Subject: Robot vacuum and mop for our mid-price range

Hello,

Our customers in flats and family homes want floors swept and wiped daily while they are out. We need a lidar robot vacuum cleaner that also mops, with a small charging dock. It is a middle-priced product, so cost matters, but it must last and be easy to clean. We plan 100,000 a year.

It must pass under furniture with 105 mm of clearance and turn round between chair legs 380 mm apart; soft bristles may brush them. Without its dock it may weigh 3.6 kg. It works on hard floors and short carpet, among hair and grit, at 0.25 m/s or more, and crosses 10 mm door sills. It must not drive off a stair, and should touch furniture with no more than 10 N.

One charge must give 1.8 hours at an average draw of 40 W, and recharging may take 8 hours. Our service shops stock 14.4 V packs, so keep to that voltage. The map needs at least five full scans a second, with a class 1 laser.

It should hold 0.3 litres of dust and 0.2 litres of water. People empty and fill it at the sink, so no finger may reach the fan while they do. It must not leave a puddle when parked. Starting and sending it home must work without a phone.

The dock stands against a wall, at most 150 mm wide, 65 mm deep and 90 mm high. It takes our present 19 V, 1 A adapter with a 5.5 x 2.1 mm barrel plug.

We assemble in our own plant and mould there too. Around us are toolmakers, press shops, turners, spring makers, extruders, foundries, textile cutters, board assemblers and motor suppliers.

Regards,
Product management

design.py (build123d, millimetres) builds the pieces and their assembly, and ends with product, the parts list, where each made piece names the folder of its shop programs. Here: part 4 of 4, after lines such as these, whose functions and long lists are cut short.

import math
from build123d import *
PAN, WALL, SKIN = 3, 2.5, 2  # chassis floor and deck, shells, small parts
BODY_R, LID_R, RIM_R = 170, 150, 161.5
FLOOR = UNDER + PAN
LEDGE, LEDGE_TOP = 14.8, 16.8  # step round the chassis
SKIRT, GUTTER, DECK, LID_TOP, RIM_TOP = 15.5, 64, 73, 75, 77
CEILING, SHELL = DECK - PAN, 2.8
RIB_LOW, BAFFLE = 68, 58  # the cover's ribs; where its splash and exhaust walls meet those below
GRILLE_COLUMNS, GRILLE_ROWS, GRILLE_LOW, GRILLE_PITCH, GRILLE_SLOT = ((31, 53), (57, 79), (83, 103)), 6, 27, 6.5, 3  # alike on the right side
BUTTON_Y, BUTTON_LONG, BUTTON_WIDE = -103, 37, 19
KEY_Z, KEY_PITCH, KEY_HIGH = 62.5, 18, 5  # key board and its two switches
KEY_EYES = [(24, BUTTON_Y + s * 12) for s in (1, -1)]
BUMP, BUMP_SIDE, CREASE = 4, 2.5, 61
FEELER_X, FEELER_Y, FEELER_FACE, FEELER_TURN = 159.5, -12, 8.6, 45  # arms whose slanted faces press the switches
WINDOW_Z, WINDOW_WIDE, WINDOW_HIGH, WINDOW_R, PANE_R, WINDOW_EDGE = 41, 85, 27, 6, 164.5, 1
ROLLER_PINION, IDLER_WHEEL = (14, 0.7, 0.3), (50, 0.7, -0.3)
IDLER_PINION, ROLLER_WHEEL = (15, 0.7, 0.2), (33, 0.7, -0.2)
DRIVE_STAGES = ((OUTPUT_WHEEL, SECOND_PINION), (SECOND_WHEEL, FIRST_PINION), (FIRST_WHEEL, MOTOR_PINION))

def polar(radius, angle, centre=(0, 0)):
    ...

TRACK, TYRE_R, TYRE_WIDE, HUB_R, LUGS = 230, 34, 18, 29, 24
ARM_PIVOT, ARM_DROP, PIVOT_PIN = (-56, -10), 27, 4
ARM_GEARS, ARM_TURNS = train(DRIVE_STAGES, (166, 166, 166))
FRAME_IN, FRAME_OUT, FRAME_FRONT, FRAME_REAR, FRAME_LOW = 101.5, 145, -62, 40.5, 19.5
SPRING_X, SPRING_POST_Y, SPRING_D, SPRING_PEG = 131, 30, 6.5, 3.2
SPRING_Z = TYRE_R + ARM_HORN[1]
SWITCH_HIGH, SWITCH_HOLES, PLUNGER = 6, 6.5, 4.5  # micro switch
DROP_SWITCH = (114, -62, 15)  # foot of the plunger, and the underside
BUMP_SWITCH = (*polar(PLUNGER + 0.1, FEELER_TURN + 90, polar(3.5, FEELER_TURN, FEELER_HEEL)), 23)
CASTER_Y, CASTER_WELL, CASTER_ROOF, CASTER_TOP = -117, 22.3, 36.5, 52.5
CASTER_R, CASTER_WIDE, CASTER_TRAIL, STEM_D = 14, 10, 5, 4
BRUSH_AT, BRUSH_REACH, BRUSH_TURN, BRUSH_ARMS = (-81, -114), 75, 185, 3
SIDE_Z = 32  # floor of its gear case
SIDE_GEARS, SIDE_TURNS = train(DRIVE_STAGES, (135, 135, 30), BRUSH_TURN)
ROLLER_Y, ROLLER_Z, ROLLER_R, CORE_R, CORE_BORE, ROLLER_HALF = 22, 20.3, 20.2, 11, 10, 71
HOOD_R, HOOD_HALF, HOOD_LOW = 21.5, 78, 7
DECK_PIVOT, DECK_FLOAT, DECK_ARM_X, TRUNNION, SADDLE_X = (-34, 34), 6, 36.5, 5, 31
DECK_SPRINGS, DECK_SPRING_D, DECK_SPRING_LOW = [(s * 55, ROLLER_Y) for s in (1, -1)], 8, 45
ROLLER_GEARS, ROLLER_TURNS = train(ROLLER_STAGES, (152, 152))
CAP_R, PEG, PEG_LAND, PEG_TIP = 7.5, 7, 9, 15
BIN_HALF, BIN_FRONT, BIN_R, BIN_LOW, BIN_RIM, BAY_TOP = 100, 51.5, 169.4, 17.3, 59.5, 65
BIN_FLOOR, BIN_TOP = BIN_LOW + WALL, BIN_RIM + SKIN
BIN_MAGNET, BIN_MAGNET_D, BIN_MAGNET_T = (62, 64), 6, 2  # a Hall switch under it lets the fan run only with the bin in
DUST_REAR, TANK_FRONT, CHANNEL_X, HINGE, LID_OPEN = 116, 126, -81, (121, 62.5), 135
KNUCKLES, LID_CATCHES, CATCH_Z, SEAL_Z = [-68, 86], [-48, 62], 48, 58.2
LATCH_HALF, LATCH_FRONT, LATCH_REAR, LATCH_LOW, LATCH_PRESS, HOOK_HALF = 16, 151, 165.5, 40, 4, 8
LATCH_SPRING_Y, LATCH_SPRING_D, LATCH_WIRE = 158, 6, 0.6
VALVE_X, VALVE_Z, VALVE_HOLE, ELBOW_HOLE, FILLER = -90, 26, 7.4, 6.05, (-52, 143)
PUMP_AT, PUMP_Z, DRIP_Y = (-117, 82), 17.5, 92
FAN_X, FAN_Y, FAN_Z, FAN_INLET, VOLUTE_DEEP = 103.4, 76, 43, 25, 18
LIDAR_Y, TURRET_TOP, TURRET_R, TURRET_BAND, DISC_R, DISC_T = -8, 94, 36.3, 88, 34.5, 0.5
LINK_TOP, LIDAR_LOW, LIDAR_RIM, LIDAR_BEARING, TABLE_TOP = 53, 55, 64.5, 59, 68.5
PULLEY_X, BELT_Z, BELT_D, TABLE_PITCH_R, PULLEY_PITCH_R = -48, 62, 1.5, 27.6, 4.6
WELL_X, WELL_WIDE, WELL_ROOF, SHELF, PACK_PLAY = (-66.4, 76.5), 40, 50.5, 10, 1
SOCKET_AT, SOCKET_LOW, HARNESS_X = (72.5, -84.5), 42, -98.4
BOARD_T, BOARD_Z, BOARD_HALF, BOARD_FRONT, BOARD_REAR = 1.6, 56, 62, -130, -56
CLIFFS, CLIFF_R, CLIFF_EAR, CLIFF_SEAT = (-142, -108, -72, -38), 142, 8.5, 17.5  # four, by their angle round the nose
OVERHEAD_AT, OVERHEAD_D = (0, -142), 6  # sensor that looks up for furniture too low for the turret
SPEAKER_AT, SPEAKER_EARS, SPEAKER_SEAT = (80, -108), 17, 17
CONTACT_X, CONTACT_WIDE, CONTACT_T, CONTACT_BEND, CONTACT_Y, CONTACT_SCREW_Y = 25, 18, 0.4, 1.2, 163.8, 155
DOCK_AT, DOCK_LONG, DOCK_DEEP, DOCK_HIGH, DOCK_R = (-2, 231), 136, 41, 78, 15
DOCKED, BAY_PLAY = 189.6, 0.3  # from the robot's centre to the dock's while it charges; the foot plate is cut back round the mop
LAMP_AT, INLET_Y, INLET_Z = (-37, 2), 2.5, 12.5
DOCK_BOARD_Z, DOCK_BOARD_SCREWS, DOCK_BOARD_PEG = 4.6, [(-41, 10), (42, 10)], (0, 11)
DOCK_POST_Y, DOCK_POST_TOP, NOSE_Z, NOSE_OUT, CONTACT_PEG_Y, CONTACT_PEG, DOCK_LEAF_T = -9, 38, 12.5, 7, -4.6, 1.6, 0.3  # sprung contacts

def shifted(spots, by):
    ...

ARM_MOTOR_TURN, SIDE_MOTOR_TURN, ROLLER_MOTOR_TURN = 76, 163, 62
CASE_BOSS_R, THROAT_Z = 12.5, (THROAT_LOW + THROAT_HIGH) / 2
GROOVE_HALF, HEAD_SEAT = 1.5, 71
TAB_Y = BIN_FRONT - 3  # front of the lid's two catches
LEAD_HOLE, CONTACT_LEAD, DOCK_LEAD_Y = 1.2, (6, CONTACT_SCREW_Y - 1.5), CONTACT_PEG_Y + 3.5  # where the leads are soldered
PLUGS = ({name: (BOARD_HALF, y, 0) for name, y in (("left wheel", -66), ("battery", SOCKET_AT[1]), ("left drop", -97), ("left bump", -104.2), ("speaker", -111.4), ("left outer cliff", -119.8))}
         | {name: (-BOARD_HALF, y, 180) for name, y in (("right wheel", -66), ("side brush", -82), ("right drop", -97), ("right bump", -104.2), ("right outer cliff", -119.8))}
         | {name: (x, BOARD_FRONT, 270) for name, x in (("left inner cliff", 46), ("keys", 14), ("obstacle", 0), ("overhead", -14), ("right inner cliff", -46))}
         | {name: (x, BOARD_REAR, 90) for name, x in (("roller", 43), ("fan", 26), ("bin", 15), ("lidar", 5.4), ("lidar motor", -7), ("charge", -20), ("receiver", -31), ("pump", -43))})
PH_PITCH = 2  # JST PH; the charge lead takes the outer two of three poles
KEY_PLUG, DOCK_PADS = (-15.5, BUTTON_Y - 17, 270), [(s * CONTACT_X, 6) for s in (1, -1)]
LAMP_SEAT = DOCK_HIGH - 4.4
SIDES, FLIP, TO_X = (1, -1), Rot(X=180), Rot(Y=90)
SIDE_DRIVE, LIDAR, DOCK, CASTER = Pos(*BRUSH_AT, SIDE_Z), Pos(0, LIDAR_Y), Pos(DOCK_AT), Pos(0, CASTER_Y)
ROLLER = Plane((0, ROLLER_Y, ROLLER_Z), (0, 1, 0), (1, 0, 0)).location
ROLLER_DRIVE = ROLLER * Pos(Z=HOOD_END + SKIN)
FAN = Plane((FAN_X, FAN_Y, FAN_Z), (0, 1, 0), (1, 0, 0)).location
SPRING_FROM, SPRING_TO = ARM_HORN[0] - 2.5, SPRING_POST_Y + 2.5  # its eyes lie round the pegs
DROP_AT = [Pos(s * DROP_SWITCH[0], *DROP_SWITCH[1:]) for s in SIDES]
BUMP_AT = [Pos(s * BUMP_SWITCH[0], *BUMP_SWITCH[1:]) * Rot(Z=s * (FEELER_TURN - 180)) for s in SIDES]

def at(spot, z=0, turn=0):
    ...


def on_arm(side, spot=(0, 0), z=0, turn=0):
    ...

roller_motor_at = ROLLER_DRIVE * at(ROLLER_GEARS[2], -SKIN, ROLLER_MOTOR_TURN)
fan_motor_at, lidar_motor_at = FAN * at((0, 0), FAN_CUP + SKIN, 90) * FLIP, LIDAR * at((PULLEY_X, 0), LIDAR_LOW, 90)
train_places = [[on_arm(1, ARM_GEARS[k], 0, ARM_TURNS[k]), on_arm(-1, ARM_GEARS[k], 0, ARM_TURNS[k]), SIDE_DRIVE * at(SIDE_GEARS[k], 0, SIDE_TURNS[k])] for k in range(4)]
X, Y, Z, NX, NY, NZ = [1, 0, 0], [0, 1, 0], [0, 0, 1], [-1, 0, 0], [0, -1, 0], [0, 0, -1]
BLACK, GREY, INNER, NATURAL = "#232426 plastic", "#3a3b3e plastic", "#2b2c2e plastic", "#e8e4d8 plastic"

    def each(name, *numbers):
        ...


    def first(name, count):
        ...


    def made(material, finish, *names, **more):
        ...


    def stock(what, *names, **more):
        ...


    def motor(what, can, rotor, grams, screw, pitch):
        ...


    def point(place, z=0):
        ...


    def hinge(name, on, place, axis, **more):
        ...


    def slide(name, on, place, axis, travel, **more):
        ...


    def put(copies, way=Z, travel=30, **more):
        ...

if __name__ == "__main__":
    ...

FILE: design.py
    def group(name, base, *steps):
        return {"group": name, "steps": [{"put": [base] if isinstance(base, str) else base}, *steps]}

    def against(way):
        return [-v for v in way]

    pieces = (
        made("ABS", BLACK, "Chassis", "Top cover", "Bumper", "Bumper strip", "Rotor hood", "Battery cover", "Bin", "Tank lid", "Dock base")
        | made("PC-ABS", BLACK, "Turret cap") | made("TPU", "black rubber", "Brush hub") | made("mild steel S235", "zinc steel", "Counterweight")
        | made("ABS", GREY, "Lid", "Button", "Dock top", "Latch", "Mop plate", "Roller guard", "Wheel hub")
        | made("ABS", INNER, "Left wheel frame", "Right wheel frame", "Left arm case", "Right arm case", "Side gear case", "Roller deck", "Pivot cap",
               "Roller gear case", "Roller gear cover", "Roller core", "Roller drive end", "Roller idle end", "Idle cap", "Volute", "Lidar base", "Turntable")
        | made("PC", "#141416 plastic", "Window", "Dock shell") | made("PC", "clear", "Dust lid")
        | made("acetal (POM)", NATURAL, "Second gear", "Motor pinion", "Roller pinion", "Roller gear", "Caster wheel") | made("acetal (POM)", INNER, "Left arm cover", "Right arm cover", "Side gear cover")
        | made("PA6", NATURAL, "Output gear", "First gear", "Idler gear") | made("PA6", BLACK, "Caster fork") | made("PA6-GF30", BLACK, "Impeller", "Fan plate")
        | made("TPE", "black rubber", "Tyre") | made("silicone", "grey rubber", "Filler plug") | made("silicone", "grey rubber", "Bellows", flexible=True) | made("rubber EPDM", "grey rubber", "Roller blade", "Scraper", "Flap")
        | made("foam", "black foam", "Battery pad", "Fan gasket", "Lid gasket") | made("fabric", "#4f9fd8 fabric", "Mop pad")
        | made("stainless spring steel 301", "stainless steel", "Bumper spring", flexible=True) | made("spring steel", "steel", "Suspension spring") | made("stainless steel 304", "stainless steel", "Latch spring", "Deck spring")
        | made("cold-heading steel C10C", "zinc steel", "Caster stem") | made("brass C360", "brass", "Pulley") | made("aluminium 5052-H32", "black anodised", "Cap disc")
        | made("brass C260", "nickel", "Charge contact") | made("phosphor bronze", "nickel", "Dock contact", flexible=True) | made("FR4", "green", "Main board", "Key board", "Dock board")
        | stock("TAPPING 2.9x9.5", "Cover screw", "Frame screw", "Hub screw", "Side drive screw", "Cap screw") | stock("TAPPING 2.9x13", "Fan screw") | stock("TAPPING 2.9x19", "Weight screw")
        | stock("TAPPING 2.2x13", "Switch screw") | stock("TAPPING 2.2x9.5", "Lidar screw", "Key board screw") | stock("TAPPING 2.2x4.5", "Contact screw")
        | stock("TAPPING 2.2x6.5", "Leaf screw", "Roller drive screw", "Volute screw", "Head screw", "Link screw", "Pump screw", "Elbow screw", "Board screw", "Cliff screw", "Sensor screw", "Speaker screw", "Dock contact screw")
        | stock("countersunk thread-forming screw 2.2 x 8", "Strip screw", "Gear case screw", "Hood screw", "Battery screw", "Dock screw", material="steel", finish="blackened steel", grams=0.25,
                threads=[{"male": True, "d": 2.2, "pitch": -0.99, "from": [0, 0, -1.2], "to": [0, 0, -8]}])
        | stock("ISO7045 M2.5x5", "Wheel motor screw", "Roller motor screw") | stock("ISO7045 M2x5", "Side motor screw", "Lidar motor screw") | stock("ISO10642 M2x5", "Fan motor screw")  # with a locking patch
        | stock("ISO10642 M2x8", "Dock board screw") | stock("ISO4032 M2", "Dock board nut")
        | stock("hardened and ground gear shaft 2 x 15", "Gear pin", material="steel", finish="steel", grams=0.37) | stock("hardened knurled pin 2 x 16", "Caster axle", material="steel", finish="steel", grams=0.39)
        | stock("knurled pin 4 x 45", "Pivot pin", material="steel", finish="steel", grams=4.4) | stock("stainless knurled pin 1.5 x 14", "Hinge pin", material="stainless steel", finish="steel", grams=0.2)
        | stock("BEARING 688", "Output inner ring", "Output outer ring") | stock("BEARING 6801", "Drive inner ring", "Drive outer ring")
        | stock("BEARING 685", "Idle inner ring", "Idle outer ring") | stock("BEARING 6804", "Lidar inner ring", "Lidar outer ring")
        | stock("MAGNET 10x3", "Magnet") | stock("MAGNET 6x2", "Bin magnet") | stock("FOOT 8x1", "Foot") | stock("LED 3", "Lamp")
        | motor("DC motor 370, 12 V 3 W 6000 rpm, with knurled shaft and Hall encoder", "Wheel motor", "Wheel rotor", 60, 2.5, 17)
        | motor("DC motor 320, 12 V 1.5 W 9000 rpm, with knurled shaft", "Side motor", "Side rotor", 30, 2, 17)
        | motor("DC motor 385, 14.4 V 10 W 10000 rpm, with knurled shaft", "Roller motor", "Roller rotor", 80, 2.5, 16)
        | motor("brushless fan motor with driver, 14.4 V 25 W 25000 rpm, with knurled shaft", "Fan motor", "Fan rotor", 68, 2, 17)
        | motor("DC motor 300, 5 V 0.4 W 2400 rpm", "Lidar motor", "Lidar rotor", 22, 2, 17)
        | stock("micro switch 30 V 0.1 A", "Switch", material="PBT", finish="black plastic", grams=0.7) | stock("micro switch 30 V 0.1 A", "Plunger", material="PBT", finish="red plastic", grams=0.05)
        | stock("Li-ion battery pack 4S2P 18650, 14.4 V 6400 mAh, with protection board and thermistor", "Battery", material="cells in shrink sleeve", finish="blue plastic", grams=415)
        | stock("blade connector, 3 poles 8 A, in a nylon housing", "Battery socket", material="nylon", finish="black plastic", grams=1.5)
        | stock("laser triangulation ranging head 5 V 1.5 W, class 1", "Ranging head", material="plastic", finish="black plastic", grams=26)
        | stock("lidar power and data link, fixed coil board 5 V", "Lidar link", material="FR4", finish="green plastic", grams=8)
        | stock("wireless power receiving coil 15 mm", "Turning coil", material="copper", finish="copper", grams=2)
        | stock("round belt 1.5 mm, polyurethane rubber", "Belt", material="rubber", finish="black rubber", grams=0.5)
        | stock("infrared cliff sensor 3.3 V", "Cliff sensor", material="plastic", finish="black plastic", grams=3)
        | stock("infrared obstacle sensor 3.3 V", "Obstacle sensor", material="plastic", finish="black plastic", grams=8)
        | stock("infrared distance sensor 3.3 V, 0 to 100 mm", "Overhead sensor", material="plastic", finish="black plastic", grams=1)
        | stock("twin infrared docking receiver 3.3 V", "Receiver", material="plastic", finish="black plastic", grams=1)
        | stock("Hall sensor 3.3 V", "Bin sensor", material="plastic", finish="black plastic", grams=0.5)
        | stock("speaker 26 mm, 8 ohm 1 W", "Speaker", material="plastic", finish="black plastic", grams=8)
        | stock("peristaltic pump 5 V 1 W", "Pump", material="plastic", finish="white plastic", grams=42)
        | stock("hose elbow 3 mm with valve probe and screw ear", "Elbow", material="acetal", finish="white plastic", grams=0.6)
        | stock("self-sealing duckbill valve 8 mm", "Tank valve", material="silicone", finish="grey rubber", grams=0.4)
        | stock("pleated HEPA filter 61 x 38 x 12", "Filter", material="paper", finish="white paper", grams=9) | stock("nylon mesh pre-filter 61 x 38", "Mesh", material="nylon", finish="grey plastic", grams=2)
        | stock("nylon bristle tuft 3.6 x 65", "Tuft", material="nylon bristle", finish="#2a2a2c plastic", grams=0.5, flexible=True) | stock("nylon bristle strip 142 with T-back", "Bristle row", material="nylon bristle", finish="grey plastic", grams=4)
        | stock("rubber grommet 5 x 2 with steel sleeve", "Grommet", material="rubber", finish="black rubber", grams=0.2) | stock("hook-and-loop fastener 50 x 20", "Hook tape", "Loop tape", material="nylon", finish="black plastic", grams=0.3)
    )
    bodies, joins, joints, stops, couples, followers, springs, order = {"chassis": ["Chassis-1"]}, [], [], [], [], [], [], []

    def gear_train(k, name, on, case, cover, can, rotor, axis):
        """Bodies, joints, meshes and presses of the three-stage drive number k."""
        shafts, gears = [name, f"{name} second gear", f"{name} first gear", f"{name} motor"], [f"{gear}-{k}" for gear in ("Output gear", "Second gear", "First gear", "Motor pinion")]
        bodies.update({shaft: [gear] for shaft, gear in zip(shafts, gears)})
        bodies[name] += [f"Output inner ring-{k}", f"Hub screw-{k}"]
        bodies[shafts[3]].append(rotor)
        bodies[on] += [case, cover, can, f"Output outer ring-{k}", *each("Gear pin", 2 * k - 1, 2 * k), *each("Gear case screw", 3 * k - 2, 3 * k - 1, 3 * k)]
        joints.extend(hinge(shaft, on, train_places[n][k - 1], axis) for n, shaft in enumerate(shafts))
        couples.extend({"follows": shafts[n + 1], "drive": shafts[n], "ratio": -wheel[0] / small[0], "between": [gears[n + 1], gears[n]]} for n, (wheel, small) in enumerate(DRIVE_STAGES))
        joins.extend([a, b, "press"] for a, b in ((f"Gear pin-{2 * k - 1}", case), (f"Gear pin-{2 * k}", case), (f"Output outer ring-{k}", case), (f"Output inner ring-{k}", gears[0]), (gears[3], rotor)))

    for k, side, hand in ((1, 1, "Left"), (2, -1, "Right")):
        arm, wheel, out = f"{hand.lower()} arm", f"{hand.lower()} wheel", [side, 0, 0]
        case, cover, frame, spring = f"{hand} arm case-1", f"{hand} arm cover-1", f"{hand} wheel frame-1", f"Suspension spring-{k}"
        bodies[arm] = each("Wheel motor screw", 2 * k - 1, 2 * k)
        joints.append(hinge(arm, "chassis", on_arm(side, ARM_PIVOT), NX, range=[0, ARM_DROP], lifted=True))
        gear_train(k, wheel, arm, case, cover, f"Wheel motor-{k}", f"Wheel rotor-{k}", X)
        bodies[wheel] += [f"Wheel hub-{k}", f"Tyre-{k}"]
        joins += [[f"Tyre-{k}", f"Wheel hub-{k}", "press"], [f"Pivot pin-{k}", frame, "press"]]
        stops += [{"joint": arm, "at": 0, "between": [case, frame]}, {"joint": arm, "at": ARM_DROP, "between": [case, "Chassis-1"]}]
        springs.append({"copy": spring, "from": [arm, [side * SPRING_X, SPRING_FROM, SPRING_Z]], "to": ["chassis", [side * SPRING_X, SPRING_TO, SPRING_Z]]})
        for n, name, place, axis, presser in ((k, f"{hand.lower()} drop switch", DROP_AT[k - 1], NY, case), (k + 2, f"{hand.lower()} bump switch", BUMP_AT[k - 1], [-side * 0.7071, 0.7071, 0], "Bumper strip-1")):
            bodies[name] = [f"Plunger-{n}"]
            joints.append(slide(name, "chassis", place * Pos(Z=SWITCH_HIGH / 2), axis, [0, 3]))
            followers.append({"joint": name, "between": [f"Plunger-{n}", presser], "toward": -1})
        order += [
            group(wheel, f"Wheel hub-{k}", put(f"Tyre-{k}", out)),
            group(f"{wheel} module", case, put([f"Output outer ring-{k}", f"Output inner ring-{k}"], against(out)), put([f"Wheel motor-{k}", f"Wheel rotor-{k}"], against(out)),
                  put(each("Wheel motor screw", 2 * k - 1, 2 * k), out), put(f"Motor pinion-{k}", out),
                  put(each("Gear pin", 2 * k - 1, 2 * k), out), put(f"Output gear-{k}", out, 40), put(f"First gear-{k}", out), put(f"Second gear-{k}", out), put(cover, out),
                  put(each("Gear case screw", 3 * k - 2, 3 * k - 1, 3 * k), out), put(f"@{wheel}", against(out)), put(f"Hub screw-{k}", against(out)),
                  put(frame, Y, 120), put(f"Pivot pin-{k}", out, 50), put(spring, Z, 20)),  # it is stretched, and its eyes are hooked over the pegs
        ]

    gear_train(3, "side brush", "chassis", "Side gear case-1", "Side gear cover-1", "Side motor-1", "Side rotor-1", Z)
    bodies["side brush"] += ["Brush hub-1", *first("Tuft", BRUSH_ARMS)]
    dock = ["Dock base-1", "Dock shell-1", "Dock top-1", "Dock board-1", "Lamp-1", *first("Dock screw", 4), *first("Dock board screw", 2), *first("Dock board nut", 2), *first("Dock contact", 2), *first("Dock contact screw", 2), *first("Foot", 4)]
    bodies |= {
        "bumper": ["Bumper-1", "Bumper strip-1", "Window-1", *first("Strip screw", 6)],
        "caster": ["Caster fork-1", "Caster stem-1", "Caster axle-1"],
        "caster wheel": ["Caster wheel-1"],
        "deck": ["Roller deck-1", "Roller guard-1", "Scraper-1", "Bellows-1", "Roller gear case-1", "Roller gear cover-1", "Roller motor-1", "Gear pin-7", "Drive outer ring-1", "Idle cap-1", "Idle outer ring-1",
                 *first("Roller drive screw", 2), *first("Roller motor screw", 2), *each("Gear case screw", 10, 11, 12)],
        "roller": ["Roller gear-1", "Drive inner ring-1", "Roller core-1", "Roller drive end-1", "Roller idle end-1", "Idle inner ring-1", *first("Roller blade", 2), *first("Bristle row", 2)],
        "roller idler": ["Idler gear-1"],
        "roller motor": ["Roller rotor-1", "Roller pinion-1"],
        "fan": ["Fan rotor-1", "Impeller-1"],
        "lidar": ["Turntable-1", "Lidar outer ring-1", "Turning coil-1", "Ranging head-1", "Rotor hood-1", *first("Head screw", 2), *first("Hood screw", 2)],
        "lidar motor": ["Lidar rotor-1", "Pulley-1"],
        "bin": ["Bin-1", "Tank lid-1", "Latch spring-1", "Filler plug-1", "Flap-1", "Filter-1", "Mesh-1", "Tank valve-1", "Bin magnet-1", *first("Hinge pin", 2)],
        "dust lid": ["Dust lid-1", "Lid gasket-1"],
        "latch": ["Latch-1"],
        "dock": dock,
    }
    joins += [[a, b, "press"] for a, b in (
        ("Caster stem-1", "Caster fork-1"), ("Caster axle-1", "Caster fork-1"), ("Gear pin-7", "Roller gear case-1"), ("Drive outer ring-1", "Roller gear case-1"), ("Drive inner ring-1", "Roller gear-1"),
        ("Idle outer ring-1", "Idle cap-1"), ("Idle inner ring-1", "Roller idle end-1"), ("Roller pinion-1", "Roller rotor-1"), ("Impeller-1", "Fan rotor-1"),
        ("Lidar inner ring-1", "Lidar base-1"), ("Lidar outer ring-1", "Turntable-1"), ("Hinge pin-1", "Tank lid-1"), ("Hinge pin-2", "Tank lid-1"),)]
    # Lid, disc, gaskets, pad, bin and overhead sensors, tapes and feet are self-adhesive; the flap is glued along its top edge only
    joins += [[copy, on, "glue"] for on, copies in (
        ("Top cover-1", ["Lid-1", "Overhead sensor-1"]), ("Turret cap-1", ["Cap disc-1"]), ("Bumper-1", ["Window-1"]), ("Roller guard-1", ["Scraper-1"]),
        ("Roller core-1", ["Roller drive end-1", "Roller idle end-1"]), ("Volute-1", ["Fan gasket-1"]), ("Turntable-1", ["Turning coil-1"]), ("Bin-1", ["Flap-1", "Bin magnet-1"]), ("Dust lid-1", ["Lid gasket-1"]), ("Lidar rotor-1", ["Pulley-1"]),
        ("Chassis-1", ["Receiver-1", "Bin sensor-1", "Battery pad-1", "Battery socket-1", *each("Magnet", 1, 2)]), ("Mop plate-1", [*each("Magnet", 3, 4), *first("Hook tape", 3)]), ("Dock shell-1", ["Dock top-1"]), ("Dock top-1", ["Lamp-1"]), ("Dock base-1", first("Foot", 4))) for copy in copies]
    joins += [["Tank lid-1", "Bin-1", "weld"], ["Roller guard-1", "Roller deck-1", "snap"], ["Filler plug-1", "Tank lid-1", "snap"], ["Tank valve-1", "Bin-1", "snap"], ["Bellows-1", "Roller deck-1", "snap"]]
    joins += [["Brush hub-1", tuft, "overmould"] for tuft in first("Tuft", BRUSH_ARMS)]
    joins += [["Magnet-3", "Magnet-1", "magnet"], ["Magnet-4", "Magnet-2", "magnet"], *[["Mop pad-1", tape, "sew"] for tape in first("Loop tape", 3)]]
    bin_out, lane, docking, catches = BODY_R - BIN_FRONT + 5, 250, round(DOCKED - DOCK_AT[1], 1), {"right lid catch": 4.5, "left lid catch": 4.5}
    joints += [
        slide("bumper", "chassis", Pos(0, FEELER_Y, LEDGE), Y, [0, BUMP]),  # it also floats BUMP_SIDE to each side, where a knock on the flank trips that side's switch
        hinge("caster", "chassis", CASTER * Pos(Z=CASTER_ROOF), Z),
        hinge("caster wheel", "caster", CASTER * Pos(0, CASTER_TRAIL, CASTER_R), X),
        hinge("deck", "chassis", Pos(0, *DECK_PIVOT), X, range=[0, DECK_FLOAT]),
        hinge("roller", "deck", ROLLER, X),
        hinge("roller idler", "deck", ROLLER_DRIVE * at(ROLLER_GEARS[1]), X),
        hinge("roller motor", "deck", roller_motor_at, X),
        hinge("fan", "chassis", FAN, X),
        hinge("lidar", "chassis", LIDAR * Pos(Z=BELT_Z), Z),
        hinge("lidar motor", "chassis", lidar_motor_at, Z),
        slide("bin", "chassis", Pos(0, BIN_FRONT, BIN_LOW), Y, [0, bin_out], comes_out=True, after={"dock": lane, "latch": LATCH_PRESS}, holds_by=["Latch-1", "Top cover-1"]),
        slide("latch", "bin", Pos(0, LATCH_SPRING_Y, LATCH_LOW), NZ, [0, LATCH_PRESS]),
        hinge("dust lid", "bin", Pos(0, *HINGE), NX, range=[0, LID_OPEN], after={"dock": lane, "latch": LATCH_PRESS, "bin": bin_out, **catches}, holds_by=["Dust lid-1", "Bin-1"]),
        slide("dock", "chassis", DOCK, Y, [docking, lane], loose=True),  # there is no guide: it stands on the floor against a wall while the robot drives off
    ]
    stops += [{"joint": joint, "at": end, "between": [a, b]} for joint, end, a, b in (
        ("bumper", 0, "Bumper strip-1", "Chassis-1"), ("bumper", BUMP, "Bumper strip-1", "Chassis-1"), ("deck", 0, "Roller deck-1", "Chassis-1"), ("deck", DECK_FLOAT, "Roller deck-1", "Top cover-1"),
        ("bin", 0, "Bin-1", "Chassis-1"), ("latch", 0, "Latch-1", "Tank lid-1"), ("latch", LATCH_PRESS, "Latch-1", "Bin-1"), ("dust lid", 0, "Dust lid-1", "Bin-1"), ("dust lid", LID_OPEN, "Dust lid-1", "Tank lid-1"))]
    couples += [
        {"follows": "roller idler", "drive": "roller", "ratio": -ROLLER_WHEEL[0] / IDLER_PINION[0], "between": ["Idler gear-1", "Roller gear-1"]},
        {"follows": "roller motor", "drive": "roller idler", "ratio": -IDLER_WHEEL[0] / ROLLER_PINION[0], "between": ["Roller pinion-1", "Idler gear-1"]},
        {"follows": "lidar motor", "drive": "lidar", "between": ["Pulley-1", "Turntable-1"], "belt": "Belt-1"},
    ]
    springs.append({"copy": "Latch spring-1", "from": ["bin", [0, LATCH_SPRING_Y, BIN_FLOOR]], "to": ["latch", [0, LATCH_SPRING_Y, LATCH_LOW]]})
    springs += [{"copy": f"Deck spring-{k}", "from": ["deck", [*p, DECK_SPRING_LOW]], "to": ["chassis", [*p, CEILING]]} for k, p in enumerate(DECK_SPRINGS, 1)]
    order += [
        group("side cover", "Side gear cover-1", put(["Side motor-1", "Side rotor-1"]), put(first("Side motor screw", 2), NZ), put("Motor pinion-3", NZ)),
        group("side drive", "Side gear case-1", put(["Output outer ring-3", "Output inner ring-3"], NZ), put(each("Gear pin", 5, 6)), put("Output gear-3", Z, 40), put("First gear-3"), put("Second gear-3"),
              put("@side cover"), put(each("Gear case screw", 7, 8, 9))),
        group("side brush", first("Tuft", BRUSH_ARMS), {"put": ["Brush hub-1"], "in_place": "poured"}),
        group("roller drive", "Roller gear case-1", put(["Drive outer ring-1", "Drive inner ring-1"], X), put(["Roller motor-1", "Roller rotor-1"], NX), put(first("Roller motor screw", 2), X),
              put("Roller pinion-1", X), put("Gear pin-7", X), put("Roller gear-1", X), put("Idler gear-1", X), put("Roller gear cover-1", X), put(each("Gear case screw", 10, 11, 12), X)),
        group("idle cap", "Idle cap-1", put(["Idle outer ring-1", "Idle inner ring-1"], X)),
        group("roller", "Roller core-1", put(first("Roller blade", 2) + first("Bristle row", 2), X, 2 * ROLLER_HALF + 5), put("Roller drive end-1", X), put("Roller idle end-1", NX), put("@idle cap", NX)),
        group("guard", "Roller guard-1", put("Scraper-1", NY, 10)),
        group("deck", "Roller deck-1", put("Bellows-1", Y), put("@roller drive", X, 60), put(first("Roller drive screw", 2), X),
              {"put": ["@roller"], "turn": {"at": [ROLLER_HALF + PEG_LAND - 1.5, ROLLER_Y, ROLLER_Z], "axis": NY, "angle": 9.5}, "path": [[-11, 0, -1.8], [0, 0, -50]]}, put("@guard", NZ)),
        group("fan", "Fan plate-1", put(["Fan motor-1", "Fan rotor-1"], X), put(first("Fan motor screw", 2), NX), put("Impeller-1", NX), put("Volute-1", NX), put(first("Volute screw", 3), X),
              put("Fan gasket-1", NX), put(first("Grommet", 2), X, 12)),
        group("caster", "Caster fork-1", put("Caster wheel-1", NZ), put("Caster axle-1", X)),
        group("turntable", "Turntable-1", put(["Lidar outer ring-1", "Lidar inner ring-1"], NZ), put("Turning coil-1", NZ), put("Ranging head-1"), put(first("Head screw", 2))),
        group("lidar", "Lidar base-1", put(["Lidar motor-1", "Lidar rotor-1"], NZ), put(first("Lidar motor screw", 2)), put("Pulley-1"), put("Lidar link-1", NZ), put(first("Link screw", 2), NZ), put("@turntable"),
              {"put": ["Belt-1"], "in_place": "wound"}, put("Rotor hood-1"), put(first("Hood screw", 2))),
        group("top", "Top cover-1", put("Overhead sensor-1", NZ), put("Turret cap-1", NZ, 40), put("@lidar", NZ, 50), put(first("Lidar screw", 4), NZ), put("Button-1", NZ), put("Key board-1", NZ), put(first("Key board screw", 3), NZ)),
        group("bumper", "Bumper-1", put("Window-1", Y)),
        group("dust lid", "Dust lid-1", put("Lid gasket-1", NZ)),
        group("bin", "Bin-1", put("Bin magnet-1", NZ), put("Tank valve-1", Y, 12), put("Flap-1", Y, 10), put("Mesh-1", Z, 50), put("Filter-1", Z, 50), put("Latch spring-1", Z, 50), put("Latch-1"), put("Tank lid-1"),
              {"put": ["@dust lid"], "path": [[0, -2, 0], [0, 0, 30]]}, put("Hinge pin-1", NX, 16), put("Hinge pin-2", X, 16), put("Filler plug-1")),
        group("mop", "Mop plate-1", put(each("Magnet", 3, 4)), *[put([f"Hook tape-{k}", f"Loop tape-{k}"], NZ) for k in (1, 2, 3)], put("Mop pad-1", NZ)),
        group("dock top", "Dock top-1", put("Lamp-1", NZ)),
        group("dock", "Dock base-1", put("Dock board-1", Z, 40), put(first("Dock board screw", 2), NZ), put(first("Dock board nut", 2)), put(first("Dock contact", 2), Z, 40), put(first("Dock contact screw", 2)),
              put("Dock shell-1", Z, 80), put(first("Dock screw", 4), NZ), put("@dock top"), put(first("Foot", 4), NZ)),
        {"put": ["Chassis-1"]}, put(each("Magnet", 1, 2), NZ), put("Battery socket-1", NZ, 50), put("Battery pad-1", NZ, 50), put("@caster", NZ, 40), put("Caster stem-1"),
        put("Counterweight-1"), put(first("Weight screw", 2)), put("Bin sensor-1"),
        put(first("Cliff sensor", 4), Z, 60), put(first("Cliff screw", 4)), put("Speaker-1", Z, 60), put(first("Speaker screw", 2)), put("Bumper spring-1", Z, 50), put(first("Leaf screw", 2)),
        put("Obstacle sensor-1"), put(first("Sensor screw", 2)), put("Receiver-1"), put(first("Charge contact", 2)), put(first("Contact screw", 2)),
        put("Elbow-1", NY, 15), put("Elbow screw-1"), put("Pump-1", Z, 60), put(first("Pump screw", 2)),
        *[put([f"Switch-{k}", f"Plunger-{k}"], Z, 60) for k in range(1, 5)], put(first("Switch screw", 8)),
        put("@deck", Z, 70), put(first("Pivot cap", 2)), put(first("Cap screw", 4)), put("@left wheel module", Z, 80), put("@right wheel module", Z, 80), put(first("Frame screw", 6)),
        put("@side drive", Z, 60), put(first("Side drive screw", 2)), put("@fan", Z, 60), put(first("Fan screw", 2)), put("Main board-1"), put(first("Board screw", 4)),
        put(first("Deck spring", 2)), put("@bin", Y, bin_out), put("@top", Z, 80), put(first("Cover screw", 8), NZ, 50), put("@bumper", NY, 60), put("Bumper strip-1", NZ), put(first("Strip screw", 6), NZ), put("Lid-1"), put("Cap disc-1"),
        put("Battery-1", NZ, 50), put("Battery cover-1", NZ), put(first("Battery screw", 4), NZ), put("@side brush", NZ), put("Hub screw-3", NZ),
        put("@mop", NZ), put("@dock", Y),
    ]

    def lead(*corners, d=1, cores=("red plastic", "black plastic"), on="chassis", to=None):
        """Cores side by side through rounded corners; their last straight moves with the body "to"."""
        points, pitch = [Vector(c) for c in corners], 1.05 * d
        ways = [(b - a).normalized() for a, b in zip(points, points[1:])]
        side = Vector(Y) if abs(ways[0].Z) > 0.9 else ways[0].cross(Vector(Z)).normalized()
        through = [(points[0], ways[0], side)]
        for corner, before, after in zip(points[1:], ways, ways[1:]):
            angle = before.get_angle(after)
            back, behind = (3.3 * d + pitch * (len(cores) - 1) / 2) * math.tan(math.radians(angle) / 2), side
            side = side.rotate(Axis((0, 0, 0), before.cross(after)), angle)
            through += [(corner - before * back, before, behind), (corner + after * back, after, side)]
        through.append((points[-1], ways[-1], side))
        return [{"d": d, "finish": finish,
                 "through": [[to if to and k >= len(through) - 2 else on, [round(v, 2) for v in p + side * pitch * (n - (len(cores) - 1) / 2)], [round(v, 3) for v in way]] for k, (p, way, side) in enumerate(through)]}
                for n, finish in enumerate(cores)]

    def plug(name, out):
        """From a plug of the main board, straight out over the edge."""
        x, y, angle = PLUGS[name]
        return [(*polar(reach, angle, (x, y)), top) for reach in (-2, out)]

    top, high, low = BOARD_Z + BOARD_T + 2, GUTTER - 2, FLOOR + 0.8
    tail = [[(PLUGS[name][0] + shift, y, z) for y, z in ((BOARD_REAR - 2, top), (-46.8, top), (-46.8, 21 + 1.3 * k))]
            + [(x, y, z + 1.3 * k) for x, y, z in ((-93, -46.8, 21), (HARNESS_X, -20, low), (HARNESS_X, 112, low), (-84, 129, low), (-55, 143, low))]
            for k, (name, shift) in enumerate((("charge", PH_PITCH), ("charge", -PH_PITCH), ("receiver", 0)))]

    # Rails: pack 14.4 V, 3 A (8 A for moments), through a 7 A fuse and the power switch; step-down 5 V, 2 A; regulator 3.3 V, 0.6 A; dock 19 V to the charger, which gives 0.9 A up to 16.8 V.
    # Wheel motors (limited to 1.6 A) and their encoders: one H-bridge and one six-core lead each; they start at 0.5 m/s2, so that the nose stays down. Fan (2 A): its own driver, four cores with speed command and signal.
    # Roller (cut off at 2 A), side brush (cut off at 0.4 A), pump and lidar motor (5 V): a low-side switch and two cores each. Lidar link (5 V, switched): four cores to the computer; its coil feeds the turning head across a gap.
    # Cliff, obstacle, overhead and bin sensors, docking receiver and four switches: the controller's pins, one lead each. Keys: 3.3 V, four cores. Speaker: its amplifier, two cores.
    # There is no stop button: the keys, the drop switches and a watchdog switch the drives off, and the start key, held down, the whole robot.
    # Each lead is drawn as its supply and its return, without the other cores and without its plug
    # The four leads of the top cover are 120 longer than drawn, so that they are plugged while it stands on edge
    cables = [
        *lead((*SOCKET_AT, WELL_ROOF + WALL), *reversed(plug("battery", SOCKET_AT[0] - BOARD_HALF)), d=1.5, cores=["red plastic", "white plastic", "black plastic"]),
        *lead(*plug("speaker", SPEAKER_AT[0] - BOARD_HALF), (SPEAKER_AT[0], PLUGS["speaker"][1], SPEAKER_SEAT + 5)),
        *lead(*plug("side brush", 8), (-76, -80, SIDE_Z + 34.5), (*polar(9, SIDE_MOTOR_TURN + 180, shifted(SIDE_GEARS, BRUSH_AT)[3]), SIDE_Z + 34.5)),
        *lead(*plug("obstacle", 18), (0, BOARD_FRONT - 18, WINDOW_Z + 7)),
        *lead(*plug("overhead", BOARD_FRONT - OVERHEAD_AT[1]), (-3, OVERHEAD_AT[1], top), (-3, OVERHEAD_AT[1], CEILING - 3), d=0.6),
        *lead(*plug("keys", 9), (KEY_PLUG[0], BOARD_FRONT - 9, KEY_Z + BOARD_T + 2), (KEY_PLUG[0], KEY_PLUG[1] + 2, KEY_Z + BOARD_T + 2)),
        *lead(*plug("lidar", 9.2), (PLUGS["lidar"][0], -46.8, 46), (-7, -34, LINK_TOP - 3), (-7, LIDAR_Y - 15, LINK_TOP - 3)),
        *lead(*plug("lidar motor", 9.2), (-7, -46.8, 46), (PULLEY_X, -30, 44), (PULLEY_X, LIDAR_Y - 9.3, 42)),
        *lead(*plug("roller", 9.2), (43, -46.8, 48), (22, -34, 50), (24, -7.6, 50), (34, -7.6, 48.1), (40.5, -7.6, 48.1), d=1.1, to="deck"),
        *lead(*plug("fan", 7), (52, -49, 65), (62, -20, 65), (97, 10, 64), (97, FRAME_REAR + 2.2, BAFFLE + 1.5), (143, FRAME_REAR + 2.2, BAFFLE + 1.5), (145.5, FAN_Y, 52.8), (139, FAN_Y, 52.8), d=1.1),
        *lead(*plug("pump", 8), (-58, -48, high), (-66, -28, high), (-97, 10, high), (-97, 41, high), (PUMP_AT[0], 56, high), (PUMP_AT[0], PUMP_AT[1] + 6, high), (PUMP_AT[0], PUMP_AT[1] + 6, PUMP_Z + 32)),
        *lead(*tail[0], (CONTACT_X + 6, 143, low), (CONTACT_X + 6, 148, LEDGE + 1), (CONTACT_X + 6, CONTACT_SCREW_Y - 1.5, LEDGE + 1), d=1.2, cores=["red plastic"]),
        *lead(*tail[1], (6 - CONTACT_X, 143, LEDGE + 1), (6 - CONTACT_X, CONTACT_SCREW_Y - 1.5, LEDGE + 1), d=1.2, cores=["black plastic"]),
        *lead(*tail[2], (0, 143, low + 2.6), (0, 153, LEDGE + 1), d=0.6),
        *lead(*plug("bin", 9.2), (PLUGS["bin"][0], -46.8, 21), (93, -46.8, 21), (99.3, -20, low), (99.3, 54, low), (BIN_MAGNET[0], 54, low), (BIN_MAGNET[0], BIN_MAGNET[1] - 4, low), d=0.6),
        *lead((VALVE_X - 10, 45.1, VALVE_Z), (PUMP_AT[0], 45.1, VALVE_Z), (PUMP_AT[0], PUMP_AT[1] - 24, VALVE_Z), d=3.5, cores=["clear"]),  # water hose
    ]
    behind = polar(14, FEELER_TURN + 90, BUMP_SWITCH)
    for s, hand in ((1, "left"), (-1, "right")):
        socket, inner, outer = polar(8.5, ARM_MOTOR_TURN, ARM_GEARS[3]), CLIFFS[2 if s > 0 else 1], CLIFFS[3 if s > 0 else 0]
        cables += [
            *lead(*plug(f"{hand} wheel", 8), (s * 68, socket[0] + 2, top), (s * 80, socket[0], TYRE_R + socket[1]), (s * 88.3, socket[0], TYRE_R + socket[1]), cores=["red plastic", "black plastic", "white plastic"], to=f"{hand} arm"),
            *lead(*plug(f"{hand} drop", 48), (s * 125, -77, top), (s * 125, -77, DROP_SWITCH[2] + 3), (s * DROP_SWITCH[0], -75, DROP_SWITCH[2] + 3), (s * DROP_SWITCH[0], DROP_SWITCH[1] - 7, DROP_SWITCH[2] + 3)),
            *lead(*plug(f"{hand} bump", 48), (s * 143.5, -57, high), (s * 150, -25, high), (s * behind[0], behind[1], high), *[(s * x, y, BUMP_SWITCH[2] + 3) for x, y in (behind, polar(7, FEELER_TURN + 90, BUMP_SWITCH))]),
            *lead(*plug(f"{hand} inner cliff", 8), (s * 46, BOARD_FRONT - 8, 44), (*polar(CLIFF_R, inner), 32), (*polar(CLIFF_R, inner), CLIFF_SEAT + 4.5)),
            *lead(*plug(f"{hand} outer cliff", 26), (*polar(155, outer), 52), (*polar(155, outer), CLIFF_SEAT + 3.3), (*polar(CLIFF_R + 2, outer), CLIFF_SEAT + 3.3)),
        ]
    board_top, leaf_top = DOCK_BOARD_Z + BOARD_T, DOCK_POST_TOP + 1
    for (x, y), finish in zip(DOCK_PADS, ("red plastic", "black plastic")):
        cables += lead(*[point(DOCK * Pos(x, v, z)) for v, z in ((y, board_top), (y, leaf_top), (DOCK_LEAD_Y, leaf_top))], d=1.2, cores=[finish], on="dock")
    for s, finish in zip(SIDES, ("red plastic", "black plastic")):
        cables += lead(*[point(DOCK * Pos(s * 1.27, 0) * at(LAMP_AT, z)) for z in (board_top, LAMP_SEAT - 5)], cores=[finish], on="dock")
        cables += lead(*[(s * 3.8, LIDAR_Y, z) for z in (TABLE_TOP - SKIN, HEAD_SEAT)], d=0.6, cores=[finish], on="lidar")  # from the turning coil to the head

    product = {
        "name": "Lidar robot vacuum and mop with charging dock",
        "yearly": 100000,
        "pieces": pieces, "bodies": bodies, "joins": joins, "joints": joints, "stops": stops, "couples": couples, "followers": followers, "springs": springs, "cables": cables, "order": order,
        "bends": [["Bumper spring-1", "Bumper-1"], *[["Bellows-1", other] for other in ("Chassis-1", "Top cover-1", "Bin-1")]],
        "limbs": [{"name": "button", "of": "Button-1", "box": [[-BUTTON_WIDE, BUTTON_Y - 20, KEY_Z], [KEY_EYES[0][0] - 3, BUTTON_Y + 20, LID_TOP + 1]],
                   "at": [KEY_EYES[0][0] - 3, BUTTON_Y, KEY_Z + 4], "axis": NY, "range": [0, 1.1]},
                  *[{"name": name, "of": "Dust lid-1", "box": [[x - 7, TAB_Y - 1, CATCH_Z - 5], [x + 7, BIN_FRONT, BIN_RIM - 0.1]], "at": [x, TAB_Y + 0.6, BIN_RIM], "axis": NX, "range": [0, angle]}
                    for (name, angle), x in zip(catches.items(), LID_CATCHES)]],
        "rolls": {"along": NY, "wheels": [["left wheel", "Tyre-1"], ["right wheel", "Tyre-2"], ["caster wheel", "Caster wheel-1"]]},
        "beside": ["Dock base-1"],
        "drives": [
            {"joint": "left wheel", "by": ["Wheel motor-1", "Wheel rotor-1"], "rated": 0.2, "peak": 0.8, "speed": 505},
            {"joint": "right wheel", "by": ["Wheel motor-2", "Wheel rotor-2"], "rated": 0.2, "peak": 0.8, "speed": 505},
            {"joint": "side brush", "by": ["Side motor-1", "Side rotor-1"], "rated": 0.06, "peak": 0.25, "speed": 840},
            {"joint": "roller", "by": ["Roller motor-1", "Roller rotor-1"], "rated": 0.06, "peak": 0.14, "speed": 7200},
            {"joint": "fan", "by": ["Fan motor-1", "Fan rotor-1"], "rated": 0.007, "peak": 0.009, "speed": 150000},
            {"joint": "lidar", "by": ["Lidar motor-1", "Lidar rotor-1"], "rated": 0.004, "peak": 0.012, "speed": 2160},
        ],
        "show": [
            {"move": {"lidar": 360}, "seconds": 1, "steady": True},
            {"move": {"roll": lane, "dock": lane, "lidar": 1440, "side brush": 900, "roller": 1800, "fan": -3600}, "seconds": 3, "steady": True},
            {"move": {"bumper": BUMP, "lidar": 1620, "side brush": 1020, "roller": 2040, "fan": -4080}, "seconds": 0.4, "steady": True},
            {"move": {"bumper": 0, "roll": docking, "dock": docking, "lidar": 2160, "side brush": 1440, "roller": 2880, "fan": -5760}, "seconds": 2, "steady": True},
        ],
        "spec": {
            "grams": 3200, "volts": 14.4, "watts": 40, "run_hours": 1.8,
            "flows": [
                {"of": "air", "in": [0, ROLLER_Y + 12, HOOD_LOW - 1], "out": [0, BIN_FRONT + 1, THROAT_Z]},  # from the floor to the bin's flap
                {"of": "air", "in": [BIN_HALF - 8, FAN_Y, FAN_Z], "out": [*polar(BODY_R - 1, 14), GRILLE_LOW + 3 * GRILLE_PITCH]},  # from the filter through the fan to the grille
                {"of": "water", "in": [VALVE_X, DUST_REAR, VALVE_Z], "out": [VALVE_X - 9, 45.1, VALVE_Z]},  # from the tank to the pump's hose
            ],
        },
    }
